We want to build a flying rescue stretcher: a drone that carries one lying patient out of places where four people now stumble along with a basket. It goes to mountain rescue and civil protection teams, about 100 a year. One rescuer walks with it and has no time for a joystick. It has to lift an 80 kg patient, carry him at about waist height and clear 450 mm of stones and scrub. I'd like three minutes in the air with a patient before anything is swapped or charged. One dead motor must not drop him. Nothing may spin above him, and the blades should be out of reach of branches and hands.

In flight it can be 2.8 m long and 2.1 m wide at most. For the ambulance it has to shrink to 2.1 m by 900 mm, by hand, without tools. On the ground it rolls, with the bed between 650 and 800 mm high, and it must take a touchdown at 1.3 m/s with the rotors still pulling. Everything together should weigh 60 kg, and whatever the rescuer has to carry no more than 16 kg. Expect rain, and anything from -5 to 45 °C.

The teams buy from grant money, so aim for a build cost under €20,000. We have our own machining, sheet-metal, welding, coating and assembly shops. Around us are foundries, forges, plastics moulders and formers, metal spinners, extruders, composite shops, 3D printing bureaus and electronics houses, so pick what suits. Tell me plainly where the targets fight each other.

---

**What has to be lifted**

The patient is 80 kg. I estimate the flying hardware at 55 kg, so the rotors carry 135 kg, or 1,320 N. Control and gusts need a reserve, and I take 1.75 times the weight as peak thrust. The other load cases are a hard touchdown, a jerk on anything that links rescuer and stretcher, and the patient's 800 N on the bed.

**Where the rotors go**

Nothing may spin over the patient, so the rotors stand beside a deck that is 788 mm wide at its nose. At the width limit, that leaves (2,100 - 788) / 2 = 656 mm a side. One large rotor per corner, in a guard of that size with walls like mine, would be about 508 mm across. Four of them sweep 0.81 m2. Eight rotors of 352 mm, two per corner, sweep 0.78 m2 in less width, and seven of them still have the thrust to stay up. The side that has lost one must give 660 N from three rotors, 220 N each on average, against a peak of 165 x 1.75 = 289 N.

Eight rotors in 656 mm guards would also fit. They would cut hover power to about 0.7, but rings, spiders and posts grow with them and mass is already over its target. I keep the 500 mm guards and pay for them in flight time. The lane between them is 2 x (700 - 250) = 900 mm wide.

**Where the battery goes**

A battery on the deck adds about 14 kg, and hover power then rises by (149 / 135)^1.5, or 16%. I put it on the rescuer's back and feed the stretcher through a tether. A force sensor behind the nose reads the tether's pull and sets heading and speed, so no remote control is needed.

Hover takes about 64 kW. At 800 V that is 80 A, which two 10 mm2 cores carry in a 14 mm tether. They warm by up to 47 K in a flight; from 45 °C, their ETFE allows 105 K. At 400 V the same cores would make four times the heat.

**Rotor and motor**

At 10,000 rpm a propeller gives 165 N for 6.8 N m. The motor is rated at 7.6 N m. At 13,200 rpm thrust and torque rise by 1.32^2, to 11.8 N m against a peak of 12.3. The outrunner drives directly, without a gearbox. Its magnet bell carries the propeller, so drive torque does not pass through the shaft. Two 6000 bearings hold the 10 mm shaft.

The motor hangs under a 10 mm aluminium spider with twelve spokes, each screwed to the guard. An open grille, 6 mm thick, guards the underside. Propellers are moulded in glass-filled nylon, because 400 of each hand a year share two tools.

**Guards and posts**

Each guard is a welded box: two spun aluminium halves on a rolled hoop. The hollow is stiff for its mass and hides the cables. The arm runs through the outer ring to its hoop.

Carbon posts and guards would save several kilograms, but hand lay-up of this many pieces does not suit the cost aim. I use 6061 tube, spun sheet and a sand-cast A356 elbow. A post is 70 x 1.2 mm. At 300 N a rotor, the weld under the elbow sees 600 N x 0.464 m = 278 N m. Over 4,386 mm3 that is 63 MPa, against a yield of about 115 MPa for 6061 beside a weld. Its fatigue life has to be worked out before release.

For the ambulance each post lifts out of a slit socket. A screw head in the slit clocks it, a cam lever clamps it, and a blind-mate connector in its foot parts with it. A hinge would need a cable loop and would leave the pod on the deck.

**Deck**

Two rails of 25 x 70 x 1.2 mm box tube run between end beams 1,710 mm apart. About 105 kg hangs between the posts. At 1.75 times its weight each rail sees 193 N m, or 56 MPa at a lightening window. Two plain cross members bear the bed. Two heavier ones, 40 mm wide, take the leg actuators.

The skin is vacuum-formed ASA, since moulding tools for shells this long would never pay back at 100 a year. Plastic moves more with heat than the frame, so the skin floats on beads of elastic adhesive 2.5 mm thick. The belly's slots give its screws 3.5 mm fore and aft, against 1.5 of weld scatter and 1.7 of heat movement.

**Legs that get out of the way**

With the frame's underside 699 mm up, fixed legs of the right height would hang 16 mm off the ground. So they fold. A worm motor at the hinge would have to hold 2 x 1,926 N x 0.187 m = 720 N m in a hard landing. Instead, one 24 V screw actuator per pair pushes a cross bar, and a brace from that bar to each leg closes a triangle. The screw locks itself up to 2,000 N. Lowering takes 145 / 25 = 5.8 s. Folded, a pair's own weight needs an estimated 460 N of the 750 N rated, so the legs swing only unloaded and do not lift the deck.

The actuator's rear pin slides 50 mm against a bought hydraulic damper of 85 J. Each cross bar is 25 x 4 mm tube, ready for the 3,200 N of a damper that takes a landing alone. That bends it with 374 N m. A 2 mm wall would see 486 MPa, close to the yield of 7075; 4 mm sees 310 MPa, at which 6061 would still yield. A proximity switch at each damper blocks the actuator while the legs bear weight.

**Pack**

The pack holds a potted 2 kWh module, its management unit and a contactor, on a 5 mm aluminium chassis between two formed PC-ABS shells. The tether hooks to an anchor on that chassis, so a jerk does not reach the plug.

**Cables**

A sealed box on a tray between the rails gives each rotor its own 25 A fuse. Rotor cables run beside the rails, up the posts and round inside the guards. Draw wires are laid in before the rings are closed, and an old cable pulls its successor in. A converter and a small 24 V battery feed controls and legs, not the rotors.

**Building and servicing it**

The frame is welded, reamed, coated and fitted with its tray. The skin is bonded over it, then legs, bed and straps go on. Pods are complete units that plug in last. A motor comes out with its spider. A deck connector unscrews from above once its post is out.

**Check against the brief**

- Patient of 80 kg: met on thrust, with 1.75 times the weight at peak. The landing battery makes that 1.75 x 135 / 140 = 1.69, and what the mesh leaves of it must be measured. A pack run down to 680 V gives 129 kW at its 190 A limit, or (129 / 68)^(2/3) = 1.53. Hot and thin air take more, which has to be worked out: how high do your teams fly?
- Three minutes: missed. 2 kWh at 64 kW is 112 s, or 106 s at the 68 kW that hover takes with the landing battery, before the mesh. The pack orders a landing with 20 s left, so plan on less than a minute and a half. With these rotors three minutes needs about 20 kg of battery module alone, which breaks the carrying limit. The 656 mm guards would give 106 / 0.7 = 151 s at best, for more mass. A module of 13 kg would stretch that to 171 s at best, in a pack of 15.5 kg: is that worth the mass to you?
- One dead motor: to be tested. Thrust suffices as drawn, but 220 N takes about 9 N m, above the continuous rating. Keeping level, the landing battery and the mesh all ask more of single rotors, so the test must include them. As soon as a speed controller reports a dead motor or falls silent, the flight controller lowers the legs and lands. Stones can stop the legs halfway, so it waits 8 s for them at most, and the test must include a landing on half-lowered legs.
- No joystick: the tether's pull steers it; to be tested.
- Nothing above the patient: met. The blades start 700 - 176 = 524 mm from the middle, and the deck ends at 394.
- Branches and hands: missed for hands and thin twigs, to be tested for branches. The spokes stand about 90 mm apart at the rim. A hard push on the grille is estimated to bring it within a millimetre of the blades, so that needs a test too. Both faces of each duct need a finger-proof mesh to ISO 13857 that a push cannot bring to the blades, at some cost in thrust.
- Flight size: met, 2,540 x 1,900 mm of 2,800 x 2,100.
- Ambulance: met for the deck, 1,910 x 788 mm of 2,100 x 900 over the folded wheels, with the posts out, by hand. The four pods, each 904 x 500 mm over its rings and with a post about 0.8 m long, come on top: is there room for them?
- Ground clearance: met, 513 mm against 450 at waist-high flight, with the bed at 778 mm.
- Bed height: met, 723 mm standing, between 650 and 800.
- Rolling: met straight ahead. The wheels do not swivel, so a turn means lifting or skidding one end. One pair needs wheels that swivel.
- Touchdown at 1.3 m/s: missed on one pair of legs, to be tested on both. Level, with the rotors bearing two thirds of the weight, it takes 131 J of the dampers' 170, or 136 J with the landing battery. One pair landing first has only 85 J. Each pair needs a damper that takes the landing alone in the same 50 mm, since a longer stroke lowers the standing bed and loads the screw more. That means about 2,000 x 136 / 85 = 3,200 N, so screw and clevis must hold well over that, as the cross bar does. Rails, legs and anchor members are still to be calculated for it.
- Mass of 60 kg: missed, at an estimated 69 kg. Carbon posts and guards would save only part of the excess. The landing battery brings it to 74 kg or more, before mesh and dampers. Is that still bearable for your teams?
- Carried load: about 14 kg of the 16 allowed, to be weighed.
- Rain and temperature: the skin's play covers 30 K either side of 20 °C. Sealing, electronics and the pack's output at -5 °C are to be tested, and the beads' stretch calculated for shells that the sun heats past 50 °C.
- Cost: not costed. Aluminium, formed shells and laser-cut ribs serve it. Motors, controllers and battery need quotes before release.

One risk has no target: no battery on board feeds the rotors, so a severed tether drops the stretcher. The deck needs a landing battery for them that lifts itself too, at 64 x (140 / 135)^1.5 = 68 kW: at the peak rate of the pack's module, 160 kW from 11.5 kg, that is at least 5 kg, and its full mass, with a reserve for gusts, has to be worked out. The emergency stop must cut it off as it does the pack, and if it nears the 14 kg of a whole battery on the deck, the tether has lost its reason.

Open, and not yet in the model below:

- No release without: landing battery, mesh, swivelling wheels, dampers with screws and clevises to match.
- Your answer: time, mass, altitude and room for the pods.

design.py (build123d, millimetres) builds the pieces and their assembly, and ends with product, the parts list, where each made piece names the folder of its shop programs. Its other words: bodies: what moves as one, the first standing still; joins: how the copies of a body hold; joints: a tree, each at 0 in the pose drawn; after: joints that move first; holds_by: the pair that keeps a setting, or hand, or load; stops: copies that meet at the end of a range; loops: pins that close a linkage; followers: pushed along until they touch; cables: drawn only; order: each copy with the way it comes from, and how far; show: about six seconds of the product at work; comes_out: pulls right out; in_place: wound, tied or threaded where it sits; carries: the load of its use; yearly: how many are made in a year; spec: the ratings, loads, sizes and flows of such a product; drives: what moves each axis; tools: tool points with their payload; balances: it walks, flies, swims or balances. Part 1 of 5:

FILE: design.py
"""Flying rescue stretcher: eight ducted rotors on four posts, two folding leg pairs, and a tethered battery backpack."""

from collections import namedtuple
from math import asin, atan2, cos, degrees, hypot, radians, sin, sqrt, tan

from build123d import *


Drill = namedtuple("Drill", "d at along depth kind pitch", defaults=["drill", None])  # kind: drill, ream, tap, countersunk, or sink for a lead-in alone; pitch: of a fine thread
UP, DOWN, AFT, FORE, RIGHT, LEFT = (0, 0, 1), (0, 0, -1), (1, 0, 0), (-1, 0, 0), (0, 1, 0), (0, -1, 0)
BOTH = (-1, 1)
BASED, HUNG = (Align.CENTER, Align.CENTER, Align.MIN), (Align.CENTER, Align.CENTER, Align.MAX)


def polar(radius, angle, z=0):
    return Vector(radius * cos(radians(angle)), radius * sin(radians(angle)), z)


def sided(v, hand):
    """The vector as it is on the right (1), or mirrored to the left (-1)."""
    return Vector(v.X, hand * v.Y, v.Z)


def circle_of(radius, count, first=0, z=0):
    return [polar(radius, first + 360 * k / count, z) for k in range(count)]


# ---- Holes for fasteners
WASHER_T = 0.8  # ISO 7089 M4
CLEAR_M3, CLEAR_M4, CLEAR_M5, CLEAR_M6, CLEAR_M8 = 3.4, 4.5, 5.5, 6.6, 8.4
PLASTIC_PILOT = 3.3  # for ST4.2 in ABS
RIVET_M4_D, RIVET_M4_L, RIVET_M5_D, RIVET_M5_L = 6, 10.5, 7, 11  # flush rivet nuts give the thin tubes their threads
CLINCH_M4 = (4, 5.4, 7.9, 2)  # thread, hole, outside, height
LEAD_IN, SUNK_M4 = 0.4, 9  # the countersink for ISO 10642

# ---- Deck: z = 0 is the underside of the frame, the nose points to -x
HOVER = 699  # height of that plane over the floor
DECK_L, DECK_W, DECK_CORNER = 1900, 784, 103
SEAM, BILGE_DEPTH, BILGE_R = 73, 78, 76
RIM_H, RIM_R = 28, 18
WELL_L, WELL_W, WELL_CORNER, WELL_R = 1780, 570, 60, 8
SKIN, DRAFT, SEAM_GAP = 2, 3, 0.09  # each formed shell stops short of its seam by the gap
NOSE_END, NOSE_LAP, NOSE_PROUD = -375, 20, 2.2
TAPE_W, TAPE_T = 20, 0.4  # a tape backs the seam
# The skin floats on the frame. Beads of elastic polyurethane adhesive on the ribs, slots in the belly and wide openings in the rim
# take up 1.5 of the weldment's scatter at each end, and the 1.7 by which the plastic moves there over 30 K
BOND_GAP, BEAD_W, BEAD_GRIP, RIM_BEAD_L, RIM_BEAD_IN, BELLY_SLOT = 2.5, 7, 1.5, 20, 30, (11, 5)  # grip: how far a bead comes over its rib's edge
BELLY_T, BELLY_INSET, NOSE_BELLY_INSET = 1, 50, 44
SKID_L, SKID_W, SKID_H, SKID_R, SKID_FLANGE, SKID_Y = 1530, 24, 19, 10, 5, 192  # two ribs stiffen the belly; they run just inside the legs' track
BED_T, BED_GAP, PAD_T, PAD_INSET = 1, 7, 8, 26
SEAL_W, SEAL_T, SEAL_SQUEEZE = 12, 4, 1  # between the bed panel and the well
STRAP_W, STRAP_T, STRAP_SPAN, STRAP_FOOT = 50, 2, 544, 50
STRAP_X, STRAP_RISE = (-350, 45, 505), (160, 160, 110)
BUCKLE = (60, 76, 11)

# ---- Frame, welded from box tube
TRACK = 468
RAIL_W, RAIL_H, RAIL_WALL, CROSS_WALL, BOX_R = 25, 70, 1.2, 1, 2
ANCHOR_BOX_W, ANCHOR_WALL = 40, 1.5  # an actuator bends and twists each anchor member at its middle, where the clevis is welded on
BEAM_X, BEAM_SIZE, BEAM_WALL, BEAM_L = 855, 40, 2, 644
RAIL_L, CROSS_L, BEAM_Z = 2 * BEAM_X - BEAM_SIZE, TRACK - RAIL_W, RAIL_H - BEAM_SIZE / 2
ANCHOR_X, BAY_X = 470, 157
CROSS_X = (-ANCHOR_X, -BAY_X, BAY_X, ANCHOR_X)
WAY_D, CROSS_WAYS, CROSS_WAY_Z, RAIL_WAYS, RAIL_WAY_Z = 25, (-120, 0, 120), 38, (-80, -30), 46
WINDOW_D, CROSS_WINDOWS = 40, (-180, -60, 60, 180)  # windows lighten the members, clear of their welds
RAIL_WINDOWS = (-410, -345, -280, -215, 90, 550, 610, 670, 730, 790)
GALLERY_WAY, GALLERY_WAY_D = (299, 44), 40  # where the cables run beside the rails
OUTRIGGER_X, OUTRIGGER_T, OUTRIGGER_WINDOW = (-680, *CROSS_X, 680), 1.5, ((353, 62), 46)
END_RIB_FOOT = RAIL_H - BEAM_SIZE + BOX_R
RIB_HEAD_H, RIB_HEAD_ROOM = 44, (7, 6)  # a rib's head stands in the rim, so far from the well and from the outside
BOSS_HEAD, BOSS_SHANK, BOSS_HOLE = (20, 3), (14, 16), 20.25  # diameter and depth of a strap's boss, whose head reaches nearly to both sides of the rail
BED_SCREW_X, BELLY_SCREW_X, BELLY_SCREW_Y = (-790, -200, 270, 790), (-540, -310, 420, 640), 170

# ---- Posts: measured along the axis from the frame's underside
POST_ROOT, POST_LEAN, POST_HEADING = (833, 331, 0), 24, 7
POST_D, POST_WALL, POST_FROM, POST_CORNER = 70, 1.2, 97, 820
# Each post comes out for the ambulance. Its foot seats on a slit socket, a key in the slit clocks it, and its plug mates as it goes home.
# A cam lever in the bed's corner draws the slit shut; its stud lies in a groove of the foot, and is unscrewed to free it
SOCKET_D, SOCKET_BORE, SOCKET_FROM, SOCKET_FLOOR, SOCKET_TO, SOCKET_CHAMFER, SOCKET_LEAD_IN = 62, 56, 20, 25, 90, 3, 1
EAR_W, EAR_REACH, EAR_FROM, EAR_FILLET, EAR_CORNER, SLIT_W, SLIT_END = 46, 38, 70, 8.5, 1, 7.4, 54
CLAMP_AT, CLAMP_STUD, CLAMP_SLEEVE, CLAMP_CAM, CLAMP_LEVER, RIM_HOLE = (-30.2, 80), (8, 44), (12, 33), (16, 12), (64, 5, 8), 20
STUB_D, STUB_FROM, STUB_BORE, STUB_NECK, STUB_TAPER = SOCKET_BORE - 0.1, 26, 50, 44, 3
STUB_GROOVE_D, STUB_GROOVE_W, STUB_SPIGOT, STUB_SPIGOT_WALL = 52, 8.6, (POST_D - 2 * POST_WALL - 0.3, 7), 2
KEY_AT, KEY_SEAT, KEY_SEAT_D = 58, 27, 7.2  # the head of the screw that holds the plug is the key
CONNECTOR_D, CONNECTOR_AT, CONNECTOR_TOP, CONNECTOR_NOSE, CONNECTOR_WAY, CONNECTOR_SCREW_R = 48, 47, 70, (34, 12), (27, 7), 20.5
CONNECTOR_LUG, CONNECTOR_NOTCH_D = 5, 6.5  # with its post out, a deck socket is unscrewed from above and drawn up on its cables
POST_SLOT = (85, 76)
ELBOW_R, ELBOW_WALL, ELBOW_SHANK, ELBOW_REACH, ELBOW_END_D = 38, 3.2, 50, 94, 62
SPIGOT_D, SPIGOT_L = 66, 10
ARM_D, ARM_WALL, ARM_WAY_D, ARM_WAY_R, ARM_GROMMET_BORE = 60, 2, 16, 215, 11

# ---- Pods: z = 0 is the guard's middle plane
ROTOR_X, ROTOR_Y, ROTOR_PITCH = 1020, 700, 404
GUARD_D, GUARD_H, GUARD_R, GUARD_DRAFT, DUCT_D = 500, 71.4, 33, 4, 364
# Each ring is a closed, welded box of two spun halves and a hoop. The arm runs through the outer ring to its hoop, and a gusset ties it to each half
OUTER_SKIN, INNER_SKIN, HOOP_WALL, WELD_GAP = 1.2, 0.8, 0.8, 0.1
GUSSET_T, GUSSET_FROM, GUSSET_TO = 3, 187, 231
SPOKES, SCREW_R, TAB_D, DRAIN = 12, 192, 15, (4, 208)  # drain: diameter, radius
SPIDER_T, SPIDER_SPOKE, SPIDER_HUB_D, SPIDER_PILOT = 10, (4.6, 4), 70, (DUCT_D - 1, 3)  # a spoke's width at the hub and at the rim; the pilot centres it in the duct
GRILLE_T, GRILLE_SPOKE, GRILLE_RIM, GRILLE_EYE_D, GRILLE_EYE_W = 6, (2.5, 2.5), 2.5, 118, 4
# Each hoop has a hand hole, which a membrane grommet closes. The outer one opens into the arm, and shows its two side holes and their grommets;
# the inner one lies so many degrees from the waist, where a cable that is pushed round the outer ring arrives
HAND_HOLE_D, HAND_HOLE_Z, HAND_HOLE_TURN, HOOP_WAY_Z, GROMMET_LIP = 32, 10, 30, 16, (3, 1)  # lip: width, thickness
LAMP_FROM, LAMP_SPAN, LAMP_LOW, LAMP_HIGH, LAMP_T, LAMP_LEAD, LAMP_WAY_D = 10, 94, 22, 43, 2.5, 14, 5
HOOP_D = DUCT_D + 2 * HOOP_WALL
SPIDER_Z = GUARD_H / 2 - SPIDER_PILOT[1]
SPIDER_TOP, GRILLE_Z = SPIDER_Z + SPIDER_T, -GUARD_H / 2 - GRILLE_T
SHOULDER_Z = GUARD_H / 2 - GUARD_R
SHOULDER_R = GUARD_D / 2 - SHOULDER_Z * tan(radians(GUARD_DRAFT)) - GUARD_R / cos(radians(GUARD_DRAFT))

# The arm is square to its post, and points at the outer rotor
POST_WAY = polar(sin(radians(POST_LEAN)), POST_HEADING, cos(radians(POST_LEAN)))
CORNER = Vector(POST_ROOT) + POST_WAY * POST_CORNER
ARM_BEARING = degrees(atan2(CORNER.Y - ROTOR_Y, CORNER.X - ROTOR_X))
ARM_SLOPE = degrees(atan2(polar(1, ARM_BEARING).dot(POST_WAY), POST_WAY.Z))
ARM_WAY = polar(-cos(radians(ARM_SLOPE)), ARM_BEARING, sin(radians(ARM_SLOPE)))
ARM_JOINT = CORNER + ARM_WAY * ELBOW_REACH
ARM_END, POD_Z = hypot(ARM_JOINT.X - ROTOR_X, ARM_JOINT.Y - ROTOR_Y), ARM_JOINT.Z

# ---- Motor, a 12-slot 14-pole outrunner that hangs under the spider; heights as in the pod
SHAFT_D, SHAFT_TOP, SHAFT_GROOVE_D, SHAFT_CLIP_T = 10, 39.7, 7, 0.9
BEARING_D, BEARING_W, BEARING_SHOULDER_D = 26, 8, 23  # 6000-2RS
BASE_D, BASE_T, BASE_PILOT_D, BASE_PILOT_H, BASE_STEP_D, BASE_END = 62, 6, 32, 3, 38, -15.5
MOTOR_PCD, LEAD_WAY_D, LEAD_D, LEAD_BUSH = 48, 9, 2.8, (7.2, 12, 1)  # bush: bore, flange, its thickness
STATOR_D, STATOR_BORE, STATOR_TOP, STATOR_H, YOKE_D, SLOTS, TOOTH_W, END_TURN = 76, 32, 19.5, 34, 42, 12, 5, 4
RING_D, RING_BORE, RING_TOP, RING_H, POLES, AIR_GAP = 88, 83, 21.5, 44, 14, 0.5
BELL_FLANGE, BELL_STEP, BELL_NOSE_D, BELL_BOSS_D, BELL_VENT_D, BELL_VENT_PCD = 2, 3, 14.5, 38, 18, 60
PRESS, GLUE_GAP, SHAFT_GLUE_GAP = 0.03, 0.06, 0.03
BEARING_SEAT = BEARING_D - 0.01  # K6
ESC_D, ESC_H, ESC_PORT = 84, 15, (30, 12)
# The motor's three leads rise into an open channel of the controller, leave by its rim, and loop back to a keyed plug beside it
ESC_CHANNEL, PHASE_AT, PHASE_PORT, PHASE_PLUG, PHASE_PLUG_L, PHASE_LOOP = 8, (24, 10), (20, 22), (12, 7), 10, 14  # at: beside the channel, height
BASE_TOP = SPIDER_Z + BASE_PILOT_H

# ---- Propeller, 352 across, five blades of 300 pitch: 165 N at 10,000 rpm and 6.8 N m in hover, 1.75 times that at 13,200 rpm
BLADES, BLADE_PITCH, BLADE_Z, BLADE_LAND, ROOT_FILLET = 5, 300, -14, 2, 2.5
BLADE_ROWS = [(46, 32, 5, 3.4), (80, 42, 4.2, 1.4), (130, 42, 2.8, 0.9), (175, 32, 1.8, 0.9)]  # radius, chord, thickness, and that of the edges
HUB_D, HUB_WALL, HUB_TOP, HUB_WIDEST, HUB_SEAT, HUB_FLOOR, HUB_DRAFT = 110, 3, 3, -30, -33, 4, 1
HUB_BORE, HUB_CELLS, HUB_CELL, HUB_WEB = 91, 20, (13, 3.8), 2  # a double wall with ribs between keeps the hub round against the blades' pull
HUB_VENT_D, HUB_VENT_PCD, PROP_PCD = 12, 72, 26
RIB_T, RIB_H, PLATE_D, PLATE_T = 3, 7.5, 54, 3
SLEEVE_D, SLEEVE_HOLE = 7.9, 8  # the hub plate's sleeves seat on the bell, take the screws' force off the nylon, and drive it
# The bell with its magnet ring, and each propeller, is balanced in two planes to ISO 21940 G2.5, with putty between the magnets and in the hub's cells
HUB_BOTTOM = HUB_SEAT - HUB_FLOOR

# ---- Legs: x runs along the leg from its pivot. They are landing gear: they swing while the rotors or bearers carry the deck, and do not lift it
LEG_X, PIVOT_Z, FOLD_ANGLE = (-660, 280), -30, 12
LEG_W, LEG_H, LEG_WALL, LEG_R, LEG_FROM, LEG_TO = 30, 40, 1.5, 3, -16, 545
PIVOT_D, PIN_D, PIN_PLAY, BUSH_WALL, BUSH_L, BUSH_FLANGE_D = 12, 8, 0.05, 1, 11, 20
PIVOT_SLEEVE_D = 18  # it runs through the leg and seats both bushes, which bear 35 MPa in a side drift of 0.25 g and 70 at 0.5 g
LUG, TIE, KNUCKLE, AXLE = (457, -35), (495, 7), (533, -3), (628, 63)
FOOT_T, FOOT_EDGE, FOOT_PLAY, FOOT_POCKET_R, FOOT_RELIEF = 20, 6, 0.15, 4.5, (489, -24.3)
FOOT_OUTLINE = [(436, 24, 7), (533, 24, 8), (533, 88, 40), (549, 136, 8), (578, 138, 8), (586, 99, 8), (659, 76, 20), (647, 38, 30),
                (594, 5, 30), (552, -47, 32), (502, -37, 9), (496, -24, 4.5), (479, -24, 4.5), (478, -57, 19), (436, -57, 19)]  # x, y, radius
HEEL_POCKETS = [((556, 89), (562, 112), 28), ((550, 40), (561, 38), 22), ((566, -7), (576, 10), 20), ((514, -30), (548, -31), 12)]  # ends, width
HEEL_POCKET_DEPTH = 16
BUFFER_X, BUFFER_D, BUFFER_H, BUFFER_FLOOR = 575, 16, 10.7, 2.5  # the folded heel rests on it, so far behind its pivot
# A thumb screw in a barrel nut presses on each wheel's tread, and parks the stretcher
BARREL_AT, BARREL_D, BARREL_L, THUMB_L, THUMB_HEAD, THUMB_GAP, THUMB_WAY = (553, AXLE[1]), 10, 20, 50, (24, 5), 1.5, (9.2, 4)
WHEEL_D, WHEEL_W, WHEEL_ROOM_D, WHEEL_ROOM, AXLE_BOSS_D = 100, 22, 110, 12.5, 12
WHEEL_BEARING = (8, 12.5, 22, 7)  # 608-2RS: bore, inner ring, outside, width
TIE_D, TIE_WALL, TIE_SEAT = 20, 1.5, 2
FOOT_WASHER_T, AXLE_WASHER_T = 3, 1.6  # washers keep the acetal from creeping under heads and nuts
BRACE_RUN, BRACE_RISE, BRACE_KINK, BRACE_W, BRACE_T, BRACE_EYE_D, BRACE_HEAD_D = 517, 11, 470, 14, 10, 20, 38
BAR_D, BAR_WALL, HEAD_BUSH_D, STROKE = 25, 4, 28, 145
# A folded pair's own weight takes 460 N and bows its bar by 0.9. Ram and slots run on past that place, so the ram draws the heels
# onto their buffers until its current limit stops it at 820 N
OVERTRAVEL = 5
BRACKET_T, BRACKET_GAP, BRACKET_H, BRACKET_FROM, BRACKET_TO, BRACKET_CORNER = 2.5, 33, 85, -236, 24, 14  # as long as the slider's stroke needs
# On the ground the brace pulls its shoes down in the slot's front half, so the cheeks are deepest there and rise toward the pivot
BRACKET_EDGE = [(BRACKET_FROM, -BRACKET_H), (-110, -BRACKET_H), (-36, -72), (BRACKET_TO, -40)]  # x, z
COVER_X, COVER_Z, COVER_SCREW_X, COVER_SCREW_Z = (-232, -24), (-61, -6), (-212, -42), -11.5  # it keeps fingers out of the outer slot
SHOE_L, SHOE_H, SHOE_LIP, SHOE_R, SHOE_PLAY, SET_SCREW_L = 34, 31, 2, 4, 0.6, 6
# Each actuator's pin slides in its clevis against a hydraulic damper, which takes the landing at under 2000 N. The two absorb 170 J while the deck sinks 39:
# a drop of 100 with the patient, or 1.5 m/s with the rotors bearing two thirds of the weight. Standing, the pin rests at its slot's far end.
# An inductive switch sees the damper's steel cap while the legs hang free; once it is gone, the legs bear weight and the actuator is blocked
CLEVIS_T, CLEVIS_GAP, CLEVIS_END, CLEVIS_WALL, CLEVIS_R, CLEVIS_ROOT = 4, 32, 15, 12, 6.5, (19, 22)  # root, which the gearbox passes under: depth, width of its hollow
ANCHOR_PIN_X, GIVE, TANG_R, CHEEK_LEAD = 44, 50, 10, 14
DAMPER_D, DAMPER_PITCH, DAMPER_L, DAMPER_ROD, DAMPER_CAP, DAMPER_NUT = 20, 1.5, 105, (8, 70), (22, 12), (24, 6)  # rod and cap: diameter, length; nut: flats, height
SWITCH_D, SWITCH_PITCH, SWITCH_L, SWITCH_GAP = 8, 1, 40, 0.8  # M8 x 1, with an assured range of 1.6 on steel
ROD_D, ROD_L, ROD_EYE_D, GEARBOX_X, LEG_MOTOR = 20, 195, 36, (-68, -96), (40, 34, 84)  # motor: beside the screw, diameter, length
CAP_X = ANCHOR_PIN_X + TANG_R
SWITCH_X, DAMPER_X = CAP_X + DAMPER_CAP[1] / 2, CAP_X + DAMPER_CAP[1] + GIVE + 1  # the slot ends before the damper bottoms
CLEVIS_TO = DAMPER_X + CLEVIS_WALL
FOLDED = Rot(0, FOLD_ANGLE, 0)
SLIDER = (FOLDED * Pos(LUG[0] - BRACE_RUN, 0, LUG[1] + BRACE_RISE)).position + Vector(0, 0, PIVOT_Z)
ACTUATOR_L = ANCHOR_X + ANCHOR_PIN_X - LEG_X[1] - SLIDER.X
BRACKET_W = BRACKET_GAP + 2 * BRACKET_T
SHOE_BODY, SHOE_TONGUE = (BRACKET_GAP - BRACE_T) / 2 - SHOE_PLAY / 2, BRACKET_T
TIE_L, TIE_ROD_L = TRACK - 2 * (FOOT_T - TIE_SEAT), TRACK + 2 * (FOOT_T - TIE_SEAT + FOOT_WASHER_T + 6)
# Turned pins: shank, bore, head, grip, then the groove and the thickness of their DIN 6799 clips
PIVOT_PIN = (PIVOT_D, 6, 17, BRACKET_W + 0.6, 9, 1.1)
BRACE_PIN = (PIN_D, 0, 13, 2 * FOOT_T + 0.4, 6, 0.7)
PIN_HEAD, PIN_TAIL, CLIP_PLAY, CHAMFER = 2.5, 2.5, 0.05, 0.5
BAR_L = TRACK + BRACKET_W - 1


def leg_swing(travel):
    """Degrees by which a leg comes down when its slider has gone so far forward."""
    dx, dz = SLIDER.X - travel, SLIDER.Z - PIVOT_Z
    reach, lug, brace = hypot(dx, dz), hypot(*LUG), hypot(BRACE_RUN, BRACE_RISE)
    spread = 90 - degrees(asin((reach**2 + lug**2 - brace**2) / (2 * reach * lug)))
    return degrees(atan2(dz, -dx)) + 180 - spread + degrees(atan2(LUG[1], LUG[0])) - FOLD_ANGLE


# ---- Electronics in the deck's middle bay
TRAY_L, TRAY_T, TRAY_Z, TRAY_H, TRAY_SCREW_X, TRAY_SCREW_Z = 280, 1.2, 8, 22, (-115, 50), 22
TRAY_LIP, TRAY_NOTCH, TRAY_RELIEF_D = 14, 4, 3  # a lip at each end carries the floor from rail to rail, and the corners are open
TRAY_W, TRAY_TOP = CROSS_L - 2 * WASHER_T, TRAY_Z + TRAY_T  # washers, more or fewer, shim it to the welded frame
UNIT_LUG, UNIT_LUG_T = 12, 3
FUSE_BOX, CONVERTER, BACKUP = ((-62, 0), (80, 190, 42)), ((98, -135), (62, 110, 28)), ((98, 135), (62, 110, 38))  # place, size
PILOT_AT, PILOT_SIZE, PILOT_PAD_T = (20, 0), (56, 84, 24), 6
BOARD_AT, BOARD_SIZE, BOARD_T, BOARD_HOLES, BOARD_HOLE_D, STANDOFF_H, STANDOFF_D = (96, 0), (80, 124), 1.6, (70, 114), 3.2, 10, 4.2
TRAY_WINDOWS = [*(((PILOT_AT[0], s * CONVERTER[0][1]), (60, 120)) for s in BOTH), (FUSE_BOX[0], (60, 160)), (BACKUP[0], (42, 80)), (BOARD_AT, (50, 90)),
                *(((-72, s * 162), (84, 76)) for s in BOTH)]
BOARD_PLUGS = {"power": (21, 54), "front legs": (-16, 50), "rear legs": (-16, -50), "pilot": (-34, 0), "lamps": [(34, y) for y in (-24, -13, -2, 9)],
               "front load": (22, -55), "rear load": (22, -47), "leg switch": (22, -39), "stop": (34, 24), "loop": (34, 38)}
BONDING_LUG, BONDING_AT, GLAND = (4.3, 8, 0.8, 4), (-122, -60), (24, 18)  # lug: hole, palm, its thickness, barrel; gland: diameter, length
OUTLET_X, OUTLET_Z, PLUG_SIZE, PLUG_DEPTH, PLUG_L = (27, 9), 26, (22, 11), 8, 18  # for the outer and the inner rotors
ROTOR_CABLE_D, LAMP_CABLE_D, LEG_CABLE_D, PACK_LEAD_D = 8, 4.5, 6, 7
RANGER_AT, RANGER_SIZE, RANGER_EYE_D = (310, 130), (42, 30, 16), 20
ACTUATOR_WAY, ACTUATOR_WAY_D, ACTUATOR_LOOP, LEG_PLUG = (-140, 90), 10, -205, (15, 30)  # way and slack loop: from the anchor member; plug: diameter, length
DECK_SWITCH_X, DECK_SWITCH_Y, DECK_SWITCH_D, DECK_SWITCH_L = 914, (-80, 120, -170), 16, 32  # on the tail's rim: stop, legs, and the main switch's lock
STOP_KNOB, LEG_KNOB, KEY_SLOT, SWITCH_BEZEL = (30, 22), (24, 6, 14), (8, 2, 6), (20, 3)
SWITCH_PLATE, SWITCH_PLATE_PITCH, SWITCH_WAY_D = (30, 58, 1.5), 44, 25  # each switch lifts out of the rim on its plate, nut and all
# The tether holds two ETFE cores of 10 mm2, 5.4 across, with the data pair and stop loop between them; screen, aramid braid and jacket add 1.6 all round
TETHER_D, TETHER_Z, TETHER_WAY_D, SNOUT_D = 14, 43, 22, 18  # the sensor's snout stands free in its way, which is its overload stop
SENSOR_D, SENSOR_L, SENSOR_FLANGE, SENSOR_SCREW_Y = 32, 24, (76, 32, 4), 29
BILGE_Z = SEAM - BILGE_DEPTH + BILGE_R
BILGE_Y = DECK_W / 2 - (SEAM - BILGE_Z) * tan(radians(DRAFT)) - BILGE_R / cos(radians(DRAFT))
SENSOR_X = BEAM_SIZE / 2 - BEAM_X

# ---- Battery pack: its shells begin at z = 0, and its face looks along -y
PACK_AT, PACK_TURN = (-1578, 0, 3), -55
PACK_W, PACK_H, PACK_CORNER, PACK_EDGE, PACK_SKIN = 286, 474, 64, 42, 2
PACK_FRONT, PACK_SEAM, PACK_BACK, BROW_Z, BROW_SLOPE = -90, 40, 100, 386, 37
BUTTON_X, BUTTON_UP, BUTTON_HOLE, BUTTON_BEZEL, BUTTON_CAP = (-76, 0, 76), 98, 22.5, 72, 54
INLET_D, INLET_L, PLUG_BOOT, BOOT_Z, BOOT_WAY = 32, 40, (20, 26), 22, (0.6, 1, 0.5)  # the first round cap on the brow is the tether's plug; boot: diameter, length
SLING_X, SLING_Z, SLING_W, SLING_T, SLING_SPLAY = 70, (125, 415), 44, 3, 0.75
SLING_BAR, SLING_PITCH = (SLING_W, 14, 3), 24  # a bar clamps each end of a strap
SLING_PATH = [(0, 427), (10, 452), (34, 440), (84, 330), (126, 230), (104, 172), (40, 140), (0, 137)]  # from the back, height
CHASSIS_W, CHASSIS_Z, CHASSIS_T = 192, (48, 428), 5
CHASSIS_WINDOWS = [(160, 32, 98), (98, 122, 121), (144, 196, 240), (162, 112, 228), (130, 38, 373)]  # width, height, middle
PACK_GAP, PACK_SEAL, PACK_SEAL_LAP = 2.8, 4, (10, 1.5)  # the pillars squeeze a sponge seal between the shells' edges, and its lap lies behind both
VENT_D, VENT_X, VENT_Y, VENT_PATCH = 6, (-36, -12, 12, 36), 53, (13, 0.3)  # the pack breathes through membranes in its floor
# A mesh grip on the tether is hooked to an anchor that is screwed to the chassis; the loop from there to the plug stays slack whichever way it pulls
ANCHOR_T, ANCHOR_W, ANCHOR_WIDEST, ANCHOR_END_D, ANCHOR_EYE, ANCHOR_SCREWS = 5, 44, 420, 22, (10, 464), [(-12, 418), (12, 418), (0, 347)]  # eye: diameter, height
HOOK_WIRE, HOOK_W, HOOK_L, GRIP_D, GRIP_L, GRIP_ROPE, GRIP_AT, GRIP_WAY = 5, 18, 45, 16.5, 70, 3, (32, 166, 462), (0.8, 0.35, -0.45)
PACK_FOOT_D, PACK_FOOT_X, PACK_FOOT_Y = 16, 60, (-38, 58)
PILLAR_D, PILLAR_X, PILLAR_Z, PILLAR_HOLE = 12, 80, (72, 356), 18
MODULE_SIZE, MODULE_Z, MODULE_SCREW_Z = (254, 160, 175), 216, (160, 300)  # high, wide, deep
BREAKER_SIZE, BREAKER_Z, MANAGER_SIZE = (38, 100, 64), 62, (110, 80, 14)
CHASSIS_Y = PACK_BACK - PACK_SKIN - CHASSIS_T
PILLAR_L = CHASSIS_Y - PACK_FRONT - PACK_SKIN
BROW_UP, BROW_OUT = Vector(0, cos(radians(BROW_SLOPE)), sin(radians(BROW_SLOPE))), Vector(0, -sin(radians(BROW_SLOPE)), cos(radians(BROW_SLOPE)))
BUTTON_SEATS = [Vector(x, PACK_FRONT, BROW_Z) + BROW_UP * BUTTON_UP for x in BUTTON_X]
FLOOR_OUT = {way: Vector(0, way * sin(radians(DRAFT)), -cos(radians(DRAFT))) for way in BOTH}  # of the front (-1) and the back shell
PACK_FEET, PACK_HEELS = ([Vector(s * PACK_FOOT_X, y, abs(PACK_SEAM - y) * tan(radians(DRAFT))) for s in BOTH] for y in PACK_FOOT_Y)
VENTS = [Vector(x, VENT_Y, (VENT_Y - PACK_SEAM) * tan(radians(DRAFT))) for x in VENT_X]
PILLARS = [(s * PILLAR_X, z) for s in BOTH for z in PILLAR_Z]
SLING_ENDS = [(s * SLING_X, z) for s in BOTH for z in SLING_Z]
SLING_SCREWS = [(x + s * SLING_PITCH / 2, z) for x, z in SLING_ENDS for s in BOTH]
MODULE_SCREWS = [(s * (MODULE_SIZE[1] + UNIT_LUG) / 2, z) for s in BOTH for z in MODULE_SCREW_Z]
BREAKER_SCREWS = [(s * (BREAKER_SIZE[1] + UNIT_LUG) / 2, BREAKER_Z) for s in BOTH]


def reamed_across(d, width, z):
    """A reamed hole along y, with a lead-in on both sides."""
    return [Drill(d, (0, -width / 2, z), RIGHT, width + 8, "ream"), Drill(d, (0, width / 2, z), LEFT, 1, "sink")]


def member_holes(width):
    """The cables' ways, the seats of the belly's rivet nuts and the windows, in a member of that width."""
    return [*(Drill(WAY_D, (-width / 2, y, CROSS_WAY_Z), AFT, width + 10) for y in CROSS_WAYS), *(Drill(RIVET_M4_D, (0, s * BELLY_SCREW_Y, 0), UP, 5) for s in BOTH),
            *(Drill(WINDOW_D, (-width / 2, y, RAIL_H / 2), AFT, width + 15) for y in CROSS_WINDOWS)]


# ---- Drilled holes, each in its piece's coordinates
RAIL_HOLES = [*(Drill(RIVET_M4_D, (x, 0, 0), UP, 5) for x in (*BELLY_SCREW_X, LEG_X[0] + BUFFER_X)), *(Drill(RIVET_M4_D, (x, 0, RAIL_H), DOWN, 5) for x in BED_SCREW_X),
              *(Drill(BOSS_HOLE, (x, 0, RAIL_H), DOWN, 10) for x in STRAP_X),
              *(Drill(RIVET_M4_D, (x, s * RAIL_W / 2, TRAY_SCREW_Z), (0, -s, 0), 5) for x in TRAY_SCREW_X for s in BOTH),
              *(Drill(WAY_D, (x, -RAIL_W / 2, RAIL_WAY_Z), RIGHT, RAIL_W + 10) for x in RAIL_WAYS),
              *(Drill(WINDOW_D, (x, -RAIL_W / 2, RAIL_H / 2), RIGHT, RAIL_W + 15) for x in RAIL_WINDOWS)]
CROSS_HOLES, ANCHOR_MEMBER_HOLES = member_holes(RAIL_W), member_holes(ANCHOR_BOX_W)
TAIL_BEAM_HOLES = [Drill(RIVET_M4_D, (0, s * TRACK / 2, -BEAM_SIZE / 2), UP, 6) for s in BOTH]
NOSE_BEAM_HOLES = [Drill(TETHER_WAY_D, (BEAM_SIZE / 2, 0, TETHER_Z - BEAM_Z), FORE, BEAM_SIZE + 8), *(Drill(RIVET_M4_D, (0, s * BELLY_SCREW_Y, -BEAM_SIZE / 2), UP, 6) for s in BOTH),
                   *(Drill(RIVET_M5_D, (-BEAM_SIZE / 2, s * SENSOR_SCREW_Y, TETHER_Z - BEAM_Z), AFT, 7) for s in BOTH)]
BOSS_HOLES = [Drill(8, (0, 0, 0), DOWN, BOSS_SHANK[1] + 5, "tap")]
CONNECTOR_SCREWS = circle_of(CONNECTOR_SCREW_R, 2, 90)
FLOOR_HOLES = [Drill(3, (p.X, p.Y, SOCKET_FROM), UP, SOCKET_FLOOR - SOCKET_FROM + 4, "tap") for p in CONNECTOR_SCREWS]
# The clamp's stud comes from the bed's side; its thread in the far ear has a wire insert, which is not drawn
CLAMP_HOLES = {hand: [Drill(CLEAR_M8, (CLAMP_AT[0], -hand * EAR_W / 2, CLAMP_AT[1]), (0, hand, 0), EAR_W / 2),
                      Drill(CLAMP_STUD[0], (CLAMP_AT[0], hand * EAR_W / 2, CLAMP_AT[1]), (0, -hand, 0), EAR_W / 2 + 2, "tap")] for hand in BOTH}
KEY_HOLES = [Drill(CLEAR_M4, (-STUB_D / 2, 0, KEY_AT), AFT, 6)]
ARM_HOLES = [Drill(ARM_WAY_D, (ARM_WAY_R, s * ARM_D / 2, 0), (0, -s, 0), 12, "ream") for s in BOTH]
SPIDER_SCREWS, GRILLE_SCREWS = circle_of(SCREW_R, SPOKES, 180 / SPOKES), circle_of(SCREW_R, 4, 45)
MOTOR_SCREWS, PROP_SCREWS, LEAD_WAY = circle_of(MOTOR_PCD / 2, 4, 45), circle_of(PROP_PCD / 2, 4), polar(MOTOR_PCD / 2, 90)
HOOP_HOLES = [Drill(HAND_HOLE_D, (0, -HOOP_D / 2, HAND_HOLE_Z), RIGHT, 8)]
SPIDER_HOLES = [*(Drill(CLEAR_M4, (p.X, p.Y, SPIDER_T), DOWN, SPIDER_T + 3, "countersunk") for p in SPIDER_SCREWS),
                *(Drill(CLEAR_M4, (p.X, p.Y, SPIDER_T), DOWN, SPIDER_T + 3) for p in MOTOR_SCREWS), Drill(LEAD_WAY_D, (LEAD_WAY.X, LEAD_WAY.Y, SPIDER_T), DOWN, SPIDER_T + 4)]
GRILLE_HOLES = [Drill(CLEAR_M4, p, UP, GRILLE_T + 3, "countersunk") for p in GRILLE_SCREWS]
BASE_HOLES = [*(Drill(4, (p.X, p.Y, SPIDER_Z), DOWN, BASE_T + 4, "tap") for p in MOTOR_SCREWS), Drill(LEAD_WAY_D, (LEAD_WAY.X, LEAD_WAY.Y, SPIDER_Z), DOWN, BASE_T + 4)]
BELL_RIM = RING_TOP - RING_H
BELL_HOLES = [*(Drill(4, (p.X, p.Y, HUB_SEAT), UP, BELL_RIM + BELL_STEP - HUB_SEAT + 4, "tap") for p in PROP_SCREWS),
              *(Drill(BELL_VENT_D, (p.X, p.Y, BELL_RIM + BELL_STEP), DOWN, BELL_STEP + BELL_FLANGE + 6) for p in circle_of(BELL_VENT_PCD / 2, 6))]
PROP_HOLES = [Drill(SHAFT_D + SHAFT_GLUE_GAP, (0, 0, HUB_BOTTOM), UP, HUB_FLOOR + 6, "ream"), *(Drill(SLEEVE_HOLE, (p.X, p.Y, HUB_BOTTOM), UP, HUB_FLOOR + 5, "ream") for p in PROP_SCREWS)]
PLATE_HOLES = [Drill(SHAFT_D + 0.3, (0, 0, 0), UP, PLATE_T + 4), *(Drill(CLEAR_M4, p, UP, PLATE_T + HUB_FLOOR + 3, "countersunk") for p in PROP_SCREWS)]
LEG_HOLES = [*reamed_across(PIVOT_SLEEVE_D, LEG_W, 0), *(Drill(CLEAR_M6, (x, -LEG_W / 2, z), RIGHT, LEG_W + 4) for x, z in (TIE, KNUCKLE))]
BRACE_HOLES = [Drill(PIN_D + 2 * BUSH_WALL, (0, 0, BRACE_T), DOWN, BRACE_T + 6, "ream"), Drill(HEAD_BUSH_D, (-BRACE_RUN, BRACE_RISE, BRACE_T), DOWN, BRACE_T + 8, "ream")]
BRACKET_HOLES = [*reamed_across(PIVOT_D, BRACKET_W, PIVOT_Z),
                 *(Drill(4, (x, s * BRACKET_W / 2, COVER_SCREW_Z), (0, -s, 0), BRACKET_T + 4, "tap") for x in COVER_SCREW_X for s in BOTH)]  # one bracket serves both sides
SHOE_HOLES = [Drill(4, (-SHOE_L / 2 - SHOE_LIP, 0, -SHOE_BODY / 2), AFT, SHOE_L / 2, "tap")]
CLEVIS_HOLES = [Drill(DAMPER_D, (CLEVIS_TO, 0, SLIDER.Z), FORE, CLEVIS_WALL + 10, "tap", DAMPER_PITCH), Drill(SWITCH_D, (SWITCH_X, 0, 0), DOWN, CLEVIS_T + 6, "tap", SWITCH_PITCH)]
NOSE_HOLES = [Drill(TETHER_WAY_D, (-DECK_L / 2 - NOSE_PROUD, 0, TETHER_Z), AFT, 24)]
PACK_FRONT_HOLES = [Drill(d, seat + BROW_OUT, -BROW_OUT, 13) for seat, d in zip(BUTTON_SEATS, (INLET_D + 0.5, BUTTON_HOLE, BUTTON_HOLE))]
PACK_BACK_HOLES = [*(Drill(CLEAR_M4, (x, PACK_BACK, z), LEFT, 6) for x, z in PILLARS + SLING_SCREWS + ANCHOR_SCREWS), *(Drill(VENT_D, p, -FLOOR_OUT[1], 7) for p in VENTS)]
ANCHOR_HOLES = [*(Drill(CLEAR_M4, (x, z, 0), UP, ANCHOR_T + 3, "countersunk") for x, z in ANCHOR_SCREWS), Drill(ANCHOR_EYE[0], (0, ANCHOR_EYE[1], 0), UP, ANCHOR_T + 5)]
CHASSIS_HOLES = [Drill(4, (x, z, CHASSIS_T), DOWN, CHASSIS_T + 4, "tap") for x, z in SLING_SCREWS + ANCHOR_SCREWS + MODULE_SCREWS + BREAKER_SCREWS]
PILLAR_HOLES = [Drill(PLASTIC_PILOT, (0, 0, PILLAR_L), DOWN, PILLAR_HOLE)]
UNIT_SCREWS = [(x, y + s * (size[1] + UNIT_LUG) / 2) for (x, y), size in (FUSE_BOX, CONVERTER, BACKUP) for s in BOTH]
BOARD_POSTS = [(BOARD_AT[0] + a * BOARD_HOLES[0] / 2, BOARD_AT[1] + b * BOARD_HOLES[1] / 2) for a in BOTH for b in BOTH]
BELLY_SCREWS = [*((x, s * TRACK / 2) for x in BELLY_SCREW_X for s in BOTH), *((x, s * BELLY_SCREW_Y) for x in (*CROSS_X, -BEAM_X) for s in BOTH)]
BUFFERS = [(x + BUFFER_X, s * TRACK / 2) for x in LEG_X for s in BOTH]
BED_SCREWS = [(x, s * TRACK / 2) for x in BED_SCREW_X for s in BOTH]
STRAP_SCREWS = [(x, s * TRACK / 2) for x in STRAP_X for s in BOTH]
SWITCH_SCREWS = [y + s * SWITCH_PLATE_PITCH / 2 for y in DECK_SWITCH_Y for s in BOTH]
RANGERS = [(a * RANGER_AT[0], b * RANGER_AT[1]) for a in BOTH for b in BOTH]


# ---- Features that many pieces share
def drill(holes):
    """Cuts these holes from the part that is being built."""
    for hole in holes:
        with Locations(Plane(hole.at, z_dir=hole.along)):
            Cylinder(hole.d / 2, hole.depth, align=BASED, mode=Mode.SUBTRACT)
            if hole.kind in ("ream", "sink"):
                Cone(hole.d / 2 + LEAD_IN, hole.d / 2, LEAD_IN, align=BASED, mode=Mode.SUBTRACT)
            if hole.kind == "countersunk":
                Cone(SUNK_M4 / 2, hole.d / 2, (SUNK_M4 - hole.d) / 2, align=BASED, mode=Mode.SUBTRACT)


def box_section(plane, w, h, wall, r):
    with BuildSketch(plane) as section:
        RectangleRounded(w, h, r)
        RectangleRounded(w - 2 * wall, h - 2 * wall, r - wall, mode=Mode.SUBTRACT)
    return section.sketch


def ring_section(plane, d, bore):
    with BuildSketch(plane) as section:
        Circle(d / 2)
        Circle(bore / 2, mode=Mode.SUBTRACT)
    return section.sketch


def turned(profile):
    """A solid of revolution about z, from (diameter, z) round its half section."""
    with BuildPart() as part:
        with BuildSketch(Plane.XZ):
            with BuildLine():
                Polyline([(d / 2, z) for d, z in profile], close=True)
            make_face()
        revolve(axis=Axis.Z)
    return part.part


def sleeve(d, bore, length, start=0):
    return turned([(bore, start), (d, start), (d, start + length), (bore, start + length)])


def post_frame(hand):
    """The axis of the tail's right (1) or left (-1) post, in the deck."""
    return Pos(POST_ROOT[0], hand * POST_ROOT[1], 0) * Rot(0, 0, hand * POST_HEADING) * Rot(0, POST_LEAN, 0)


def clamp_frame(hand):
    """In the post's coordinates, where its clamp bears on the socket: z runs along the stud toward the bed, and x level toward the deck's middle."""
    return Location(Plane((CLAMP_AT[0], -hand * EAR_W / 2, CLAMP_AT[1]), (-cos(radians(POST_LEAN)), 0, -sin(radians(POST_LEAN))), (0, -hand, 0)))


def clamp_line(nose, hand, *distances):
    """Points on a clamp's axis, in the deck."""
    return [(Rot(0, 0, 180 * nose) * post_frame(hand) * clamp_frame(hand) * Pos(0, 0, t)).position for t in distances]


def post_slot(hand):
    """Where the tail's post on that hand passes through the rim."""
    centre = Vector(POST_ROOT) + POST_WAY * ((SEAM + RIM_H) / POST_WAY.Z)
    return Pos(centre.X, hand * centre.Y) * Rot(0, 0, hand * POST_HEADING)


# ---- Frame
def make_rail():
    with BuildPart() as rail:
        extrude(box_section(Plane((0, 0, RAIL_H / 2), RIGHT, AFT), RAIL_W, RAIL_H, RAIL_WALL, BOX_R), amount=RAIL_L / 2, both=True)
        drill(RAIL_HOLES)
    return rail.part


def make_cross_member(width=RAIL_W, wall=CROSS_WALL, holes=CROSS_HOLES):
    with BuildPart() as member:
        extrude(box_section(Plane((0, 0, RAIL_H / 2), AFT, LEFT), width, RAIL_H, wall, BOX_R), amount=CROSS_L / 2, both=True)
        drill(holes)
    return member.part


def make_anchor_member():
    return make_cross_member(ANCHOR_BOX_W, ANCHOR_WALL, ANCHOR_MEMBER_HOLES)


def make_tail_beam(holes=TAIL_BEAM_HOLES):
    with BuildPart() as beam:
        extrude(box_section(Plane.XZ, BEAM_SIZE, BEAM_SIZE, BEAM_WALL, BEAM_WALL + 0.5), amount=BEAM_L / 2, both=True)
        with Locations([Pos(-BEAM_X, 0, -BEAM_Z) * post_frame(hand) for hand in BOTH]):  # saddles for the sockets
            Cylinder(SOCKET_D / 2 + 0.1, 2 * SOCKET_TO, align=BASED, mode=Mode.SUBTRACT)
        drill(holes)
    return beam.part


def make_nose_beam():
    return make_tail_beam(NOSE_BEAM_HOLES)


def socket_outline():
    """The socket with its ears, before they are slit."""
    with BuildSketch() as outline:
        Circle(SOCKET_D / 2)
        Rectangle(EAR_REACH, EAR_W, align=(Align.MAX, Align.CENTER))
        fillet(outline.vertices().group_by(Axis.X)[1], EAR_FILLET)
        fillet(outline.vertices().group_by(Axis.X)[0], EAR_CORNER)
    return outline.sketch


def socket_slit():
    with BuildSketch(Plane.YZ) as slit:
        SlotCenterPoint((0, SOCKET_TO), (0, SLIT_END), SLIT_W)
    return slit.sketch


def make_post_socket_right(hand=1):
    with BuildPart() as socket:
        with Locations((0, 0, SOCKET_FROM)):
            Cylinder(SOCKET_D / 2, EAR_FROM - SOCKET_FROM, align=BASED)
        chamfer(socket.edges().group_by(Axis.Z)[0], SOCKET_CHAMFER)
        extrude(Pos(0, 0, EAR_FROM) * socket_outline(), amount=SOCKET_TO - EAR_FROM)
        add(turned([(0, SOCKET_FROM), (CONNECTOR_WAY[0], SOCKET_FROM), (CONNECTOR_WAY[0], SOCKET_FLOOR), (SOCKET_BORE, SOCKET_FLOOR), (SOCKET_BORE, SOCKET_TO - SOCKET_LEAD_IN),
                    (SOCKET_BORE + 2 * SOCKET_LEAD_IN, SOCKET_TO), (0, SOCKET_TO)]), mode=Mode.SUBTRACT)
        extrude(socket_slit(), amount=EAR_REACH, dir=FORE, mode=Mode.SUBTRACT)
        drill(FLOOR_HOLES + CLAMP_HOLES[hand])
    return socket.part


def make_post_socket_left():
    return make_post_socket_right(hand=-1)


BOSS_OUTSIDE = [(BOSS_SHANK[0] - 2 * CHAMFER, -BOSS_SHANK[1]), (BOSS_SHANK[0], CHAMFER - BOSS_SHANK[1]), (BOSS_SHANK[0], -BOSS_HEAD[1]), (BOSS_HEAD[0], -BOSS_HEAD[1]), (BOSS_HEAD[0], 0)]


def make_strap_boss():
    with BuildPart() as boss:
        add(turned([(0, -BOSS_SHANK[1]), *BOSS_OUTSIDE, (0, 0)]))
        drill(BOSS_HOLES)
    return boss.part


def hull_rib(root, foot, well, edge, grow, holes=()):
    """A rib from the frame into the shells, which takes a hand's force off them. Its x runs outward, past the well to the deck's edge, and its y is the deck's z."""
    bilge, inset = edge - DECK_W / 2 + BILGE_Y, SKIN + BOND_GAP - grow
    inner, outer, top = well + RIB_HEAD_ROOM[0], edge - RIB_HEAD_ROOM[1], SEAM + RIM_H - inset
    with BuildPart() as rib:
        with BuildSketch():
            with Locations((bilge, BILGE_Z)):
                Circle(BILGE_R - inset)
            if bilge > root:
                with Locations((root, 0)):
                    Rectangle(bilge - root, BILGE_Z, align=Align.MIN)
            with Locations((root, foot)):
                Rectangle(DECK_W, RAIL_H - BOX_R - foot, align=Align.MIN, mode=Mode.INTERSECT)
            with Locations(((inner + outer) / 2, top - RIB_HEAD_H / 2)):
                RectangleRounded(outer - inner, RIB_HEAD_H, RIM_R - inset)
            with Locations((outer, SEAM)):  # room for the seam's tape
                Rectangle(TAPE_W, 2 * TAPE_W, align=(Align.MIN, Align.CENTER), mode=Mode.SUBTRACT)
            for at, d in holes:
                with Locations(at):
                    Circle(d / 2, mode=Mode.SUBTRACT)
        extrude(amount=OUTRIGGER_T)
    return rib.part


def make_outrigger(grow=0):
    return hull_rib((TRACK + RAIL_W) / 2, BOX_R, WELL_W / 2, DECK_W / 2, grow, [(GALLERY_WAY, GALLERY_WAY_D), OUTRIGGER_WINDOW])


def make_nose_outrigger():
    return make_outrigger(NOSE_PROUD)


def make_tail_rib(grow=0):
    return hull_rib(BEAM_X + BEAM_SIZE / 2, END_RIB_FOOT, WELL_L / 2, DECK_L / 2, grow)


def make_nose_rib():
    return make_tail_rib(NOSE_PROUD)


def make_bilge_bead(foot, grow=0):
    """The adhesive between a rib and the bilge, in the coordinates of an outrigger."""
    skin = BILGE_R - SKIN + grow
    with BuildPart() as bead:
        for radius, width, mode in ((skin, BEAD_W, Mode.ADD), (skin - BOND_GAP, OUTRIGGER_T, Mode.SUBTRACT)):
            with BuildSketch(Plane.XY.offset(OUTRIGGER_T / 2)):
                add(ring_section(Plane((BILGE_Y, BILGE_Z)), 2 * radius, 2 * (skin - BOND_GAP - BEAD_GRIP)))
                with Locations((BILGE_Y, foot)):
                    Rectangle(DECK_W, SEAM - TAPE_W - foot, align=Align.MIN, mode=Mode.INTERSECT)
            extrude(amount=width / 2, both=True, mode=mode)
    return bead.part


def make_rim_bead():
    """The adhesive between a rib's head and the rim, in the coordinates of an outrigger."""
    with BuildPart() as bead:
        for below, width, mode in ((0, BEAD_W, Mode.ADD), (BOND_GAP, OUTRIGGER_T, Mode.SUBTRACT)):
            with Locations((DECK_W / 2 - RIM_BEAD_IN, SEAM + RIM_H - SKIN - below, OUTRIGGER_T / 2)):
                Box(RIM_BEAD_L, BOND_GAP + BEAD_GRIP, width, align=(Align.CENTER, Align.MAX, Align.CENTER), mode=mode)
    return bead.part


def deck_body(grow, way, height, edge, skirt):
    """The deck's outer form above (way 1) or below (-1) its seam, offset by grow, and run on past the seam by skirt."""
    spread = grow + skirt * tan(radians(DRAFT))
    with BuildPart() as body:
        with BuildSketch(Plane((0, 0, SEAM - way * skirt), AFT, (0, 0, way))):
            RectangleRounded(DECK_L + 2 * spread, DECK_W + 2 * spread, DECK_CORNER + spread)
        extrude(amount=skirt + height + grow, taper=DRAFT)
        fillet(body.edges().group_by(Axis.Z)[-1 if way > 0 else 0], edge + grow)
    return body.part


def bilge_body(grow, skirt=0):
    return deck_body(grow, -1, BILGE_DEPTH, BILGE_R, skirt)

def rim_body(grow, skirt=0):
    spread = RIM_H * tan(radians(DRAFT)) - grow + grow * tan(radians(DRAFT))
    with BuildPart() as body:
        add(deck_body(grow, 1, RIM_H, RIM_R, skirt))
        with BuildSketch(Plane((0, 0, SEAM + RIM_H + grow), AFT, DOWN)):
            RectangleRounded(WELL_L + 2 * spread, WELL_W + 2 * spread, WELL_CORNER + spread)
        extrude(amount=RIM_H + grow + skirt + 1, taper=DRAFT, mode=Mode.SUBTRACT)
        fillet(body.faces().filter_by(Plane.XY).sort_by(Axis.Z)[-1].inner_wires()[0].edges(), WELL_R + grow)
    return body.part


def deck_shell(body, nose):
    grow = NOSE_PROUD if nose else 0
    with BuildPart() as shell:
        add(body(grow, -SEAM_GAP))
        add(body(grow - SKIN, 1), mode=Mode.SUBTRACT)
        if nose:
            split(bisect_by=Plane.YZ.offset(NOSE_END), keep=Keep.BOTTOM)
        else:
            split(bisect_by=Plane.YZ.offset(NOSE_END - NOSE_LAP))
    return shell.part


def make_hull_side():
    with BuildPart() as side:
        add(deck_shell(bilge_body, nose=False))
        split(bisect_by=Plane.XY.offset(SEAM_GAP))
    return side.part


def make_nose_side():
    with BuildPart() as side:
        add(deck_shell(bilge_body, nose=True))
        split(bisect_by=Plane.XY.offset(SEAM_GAP))
        drill(NOSE_HOLES)
    return side.part


def make_seam_tape(nose):
    grow = (NOSE_PROUD if nose else 0) - SKIN
    with BuildPart() as tape:
        for way, height, edge in ((-1, BILGE_DEPTH, BILGE_R), (1, RIM_H, RIM_R)):
            with BuildPart():
                add(deck_body(grow, way, height, edge, 0))
                add(deck_body(grow - TAPE_T, way, height, edge, 1), mode=Mode.SUBTRACT)
        with Locations((NOSE_END - NOSE_LAP - nose, 0, SEAM)):
            Box(DECK_L, DECK_L, TAPE_W, align=(Align.MAX if nose else Align.MIN, Align.CENTER, Align.CENTER), mode=Mode.INTERSECT)
    return tape.part


def post_slots(nose, hands=BOTH):
    with BuildSketch() as slots:
        with Locations([Rot(0, 0, 180 * nose) * post_slot(hand) for hand in hands]):
            SlotOverall(*POST_SLOT)
    return slots.sketch


def rim_holes(nose, hands=BOTH):
    clamps = [Drill(RIM_HOLE, a, (b - a).normalized(), 18) for a, b in (clamp_line(nose, hand, CLAMP_SLEEVE[1] + 1, 0) for hand in hands)]
    switches = [Drill(d, (DECK_SWITCH_X, y, SEAM + RIM_H), DOWN, 12) for d, row in ((SWITCH_WAY_D, DECK_SWITCH_Y), (RIVET_M4_D, SWITCH_SCREWS)) for y in row for hand in hands if y * hand > 0]
    return clamps if nose else clamps + switches


def make_hull_rim_right(hand=1):
    with BuildPart() as rim:
        add(deck_shell(rim_body, nose=False))
        split(bisect_by=Plane((0, hand * SEAM_GAP, 0), z_dir=(0, hand, 0)))  # two halves that butt at the tail fit the router's table
        extrude(post_slots(False, [hand]), amount=2 * SEAM, mode=Mode.SUBTRACT)
        drill(rim_holes(False, [hand]))
    return rim.part


def make_hull_rim_left():
    return make_hull_rim_right(hand=-1)


def make_nose_rim():
    with BuildPart() as rim:
        add(deck_shell(rim_body, nose=True))
        extrude(post_slots(True), amount=2 * SEAM, mode=Mode.SUBTRACT)
        drill(rim_holes(True))
    return rim.part


def make_belly():
    with BuildPart() as belly:
        with BuildSketch():
            RectangleRounded(DECK_L - 2 * NOSE_BELLY_INSET, DECK_W - 2 * NOSE_BELLY_INSET, DECK_CORNER - NOSE_BELLY_INSET)
            split(bisect_by=Plane.YZ.offset(NOSE_END), keep=Keep.BOTTOM)
            RectangleRounded(DECK_L - 2 * BELLY_INSET, DECK_W - 2 * BELLY_INSET, DECK_CORNER - BELLY_INSET)
            with Locations([(x + (BRACKET_FROM + BRACKET_TO) / 2, s * TRACK / 2) for x in LEG_X for s in BOTH]):
                RectangleRounded(BRACKET_TO - BRACKET_FROM + 6, BRACKET_W + 6, 2, mode=Mode.SUBTRACT)
            with Locations([(s * ANCHOR_X + (CLEVIS_TO - ANCHOR_BOX_W / 2) / 2, 0) for s in BOTH]):
                RectangleRounded(CLEVIS_TO + ANCHOR_BOX_W / 2 + 6, BRACKET_W + 6, 2, mode=Mode.SUBTRACT)
            with Locations(RANGERS):
                Circle(RANGER_EYE_D / 2 + 0.25, mode=Mode.SUBTRACT)
            with Locations([(s * ANCHOR_X + ACTUATOR_WAY[0], ACTUATOR_WAY[1]) for s in BOTH]):
                Circle(ACTUATOR_WAY_D / 2, mode=Mode.SUBTRACT)
            with Locations(BELLY_SCREWS + BUFFERS):
                SlotOverall(*BELLY_SLOT, mode=Mode.SUBTRACT)
        extrude(amount=BELLY_T)
    return belly.part


def skid_body(grow, skirt=0):
    """A belly rib's outer form under z = 0, offset by grow, and run on upward by skirt."""
    spread = grow + skirt * tan(radians(DRAFT))
    with BuildPart() as body:
        with BuildSketch(Plane.XY.offset(skirt)):
            SlotOverall(SKID_L + 2 * spread, SKID_W + 2 * spread)
        extrude(amount=-(SKID_H + grow + skirt), taper=DRAFT)
        fillet(body.edges().group_by(Axis.Z)[0], SKID_R + grow)
    return body.part


def make_belly_rib():
    with BuildPart() as rib:
        with BuildSketch():
            Rectangle(SKID_L + 2 * SKID_FLANGE, SKID_W + 2 * SKID_FLANGE)
        extrude(amount=-BELLY_T)
        add(skid_body(0))
        add(skid_body(-BELLY_T, 1), mode=Mode.SUBTRACT)
    return rib.part


def make_bed_panel():
    with BuildPart() as panel:
        with BuildSketch():
            RectangleRounded(WELL_L - 2 * BED_GAP, WELL_W - 2 * BED_GAP, WELL_CORNER - BED_GAP)
            with Locations(BED_SCREWS):
                Circle(CLEAR_M4 / 2, mode=Mode.SUBTRACT)
            with Locations(STRAP_SCREWS):
                Circle(CLEAR_M8 / 2, mode=Mode.SUBTRACT)
        extrude(amount=BED_T)
    return panel.part


def make_bed_seal():
    """It lies on the bed panel's edge and presses on the well, which is narrower in the nose."""
    with BuildPart() as seal:
        with BuildSketch():
            RectangleRounded(WELL_L + 2 * SEAL_SQUEEZE, WELL_W + 2 * SEAL_SQUEEZE, WELL_CORNER + SEAL_SQUEEZE)
            split(bisect_by=Plane.YZ.offset(NOSE_END - NOSE_LAP))
            RectangleRounded(WELL_L + 2 * (SEAL_SQUEEZE - NOSE_PROUD), WELL_W + 2 * (SEAL_SQUEEZE - NOSE_PROUD), WELL_CORNER + SEAL_SQUEEZE - NOSE_PROUD)
            RectangleRounded(WELL_L - 2 * SEAL_W, WELL_W - 2 * SEAL_W, WELL_CORNER - SEAL_W, mode=Mode.SUBTRACT)
        extrude(amount=SEAL_T)
    return seal.part


def make_pad():
    with BuildPart() as pad:
        with BuildSketch():
            RectangleRounded(WELL_L - PAD_INSET, WELL_W - PAD_INSET, WELL_CORNER - PAD_INSET / 2)
            with Locations([(x, s * STRAP_SPAN / 2) for x in STRAP_X for s in BOTH]):
                RectangleRounded(STRAP_W + 8, 2 * STRAP_FOOT + 8, 6, mode=Mode.SUBTRACT)
            with Locations(BED_SCREWS):
                Circle(7, mode=Mode.SUBTRACT)
            for a, b in (clamp_line(nose, hand, CLAMP_SLEEVE[1], CLAMP_SLEEVE[1] + CLAMP_LEVER[0]) for nose in (False, True) for hand in BOTH):  # room to unscrew the clamps
                SlotCenterPoint((a.X, a.Y), (b.X, b.Y), 28, mode=Mode.SUBTRACT)
        extrude(amount=PAD_T)
    return pad.part


def arch(span, rise, t, foot):
    """The section of a band that arches over span; its feet turn outward (foot > 0) or inward."""
    with BuildSketch(Plane.YZ) as band:
        Ellipse(span / 2, rise)
        Ellipse(span / 2 - t, rise - t, mode=Mode.SUBTRACT)
        split(bisect_by=Plane.ZX)
        with Locations([(s * (span + foot - t) / 2, t / 2) for s in BOTH]):
            Rectangle(abs(foot), t)
    return band.sketch


def make_strap(rise):
    with BuildPart() as strap:
        extrude(arch(STRAP_SPAN, rise, STRAP_T, -STRAP_FOOT), amount=STRAP_W / 2, both=True)
        drill([Drill(CLEAR_M8, (0, s * TRACK / 2, 0), UP, STRAP_T) for s in BOTH])
    return strap.part


def make_buckle():
    with BuildPart() as buckle:
        Box(*BUCKLE)
        fillet(buckle.edges(), 2)
        with Locations((0, 0, -1.6)):
            Box(STRAP_W, BUCKLE[1], 3.2, mode=Mode.SUBTRACT)
        with Locations((0, 0, BUCKLE[2] / 2)):
            Cylinder(12, 1.5, align=BASED)
    return buckle.part


def make_post():
    return sleeve(POST_D, POST_D - 2 * POST_WALL, POST_CORNER - ELBOW_SHANK - POST_FROM, POST_FROM)


STUB_TO, STUB_MOUTH = POST_FROM + STUB_SPIGOT[1], STUB_SPIGOT[0] - 2 * STUB_SPIGOT_WALL
STUB_OUTSIDE = [(STUB_D - STUB_TAPER, STUB_FROM), (STUB_D, STUB_FROM + STUB_TAPER), (STUB_D, SOCKET_TO), (POST_D, SOCKET_TO), (POST_D, POST_FROM), (STUB_SPIGOT[0], POST_FROM),
                (STUB_SPIGOT[0], STUB_TO - CHAMFER), (STUB_SPIGOT[0] - 2 * CHAMFER, STUB_TO)]
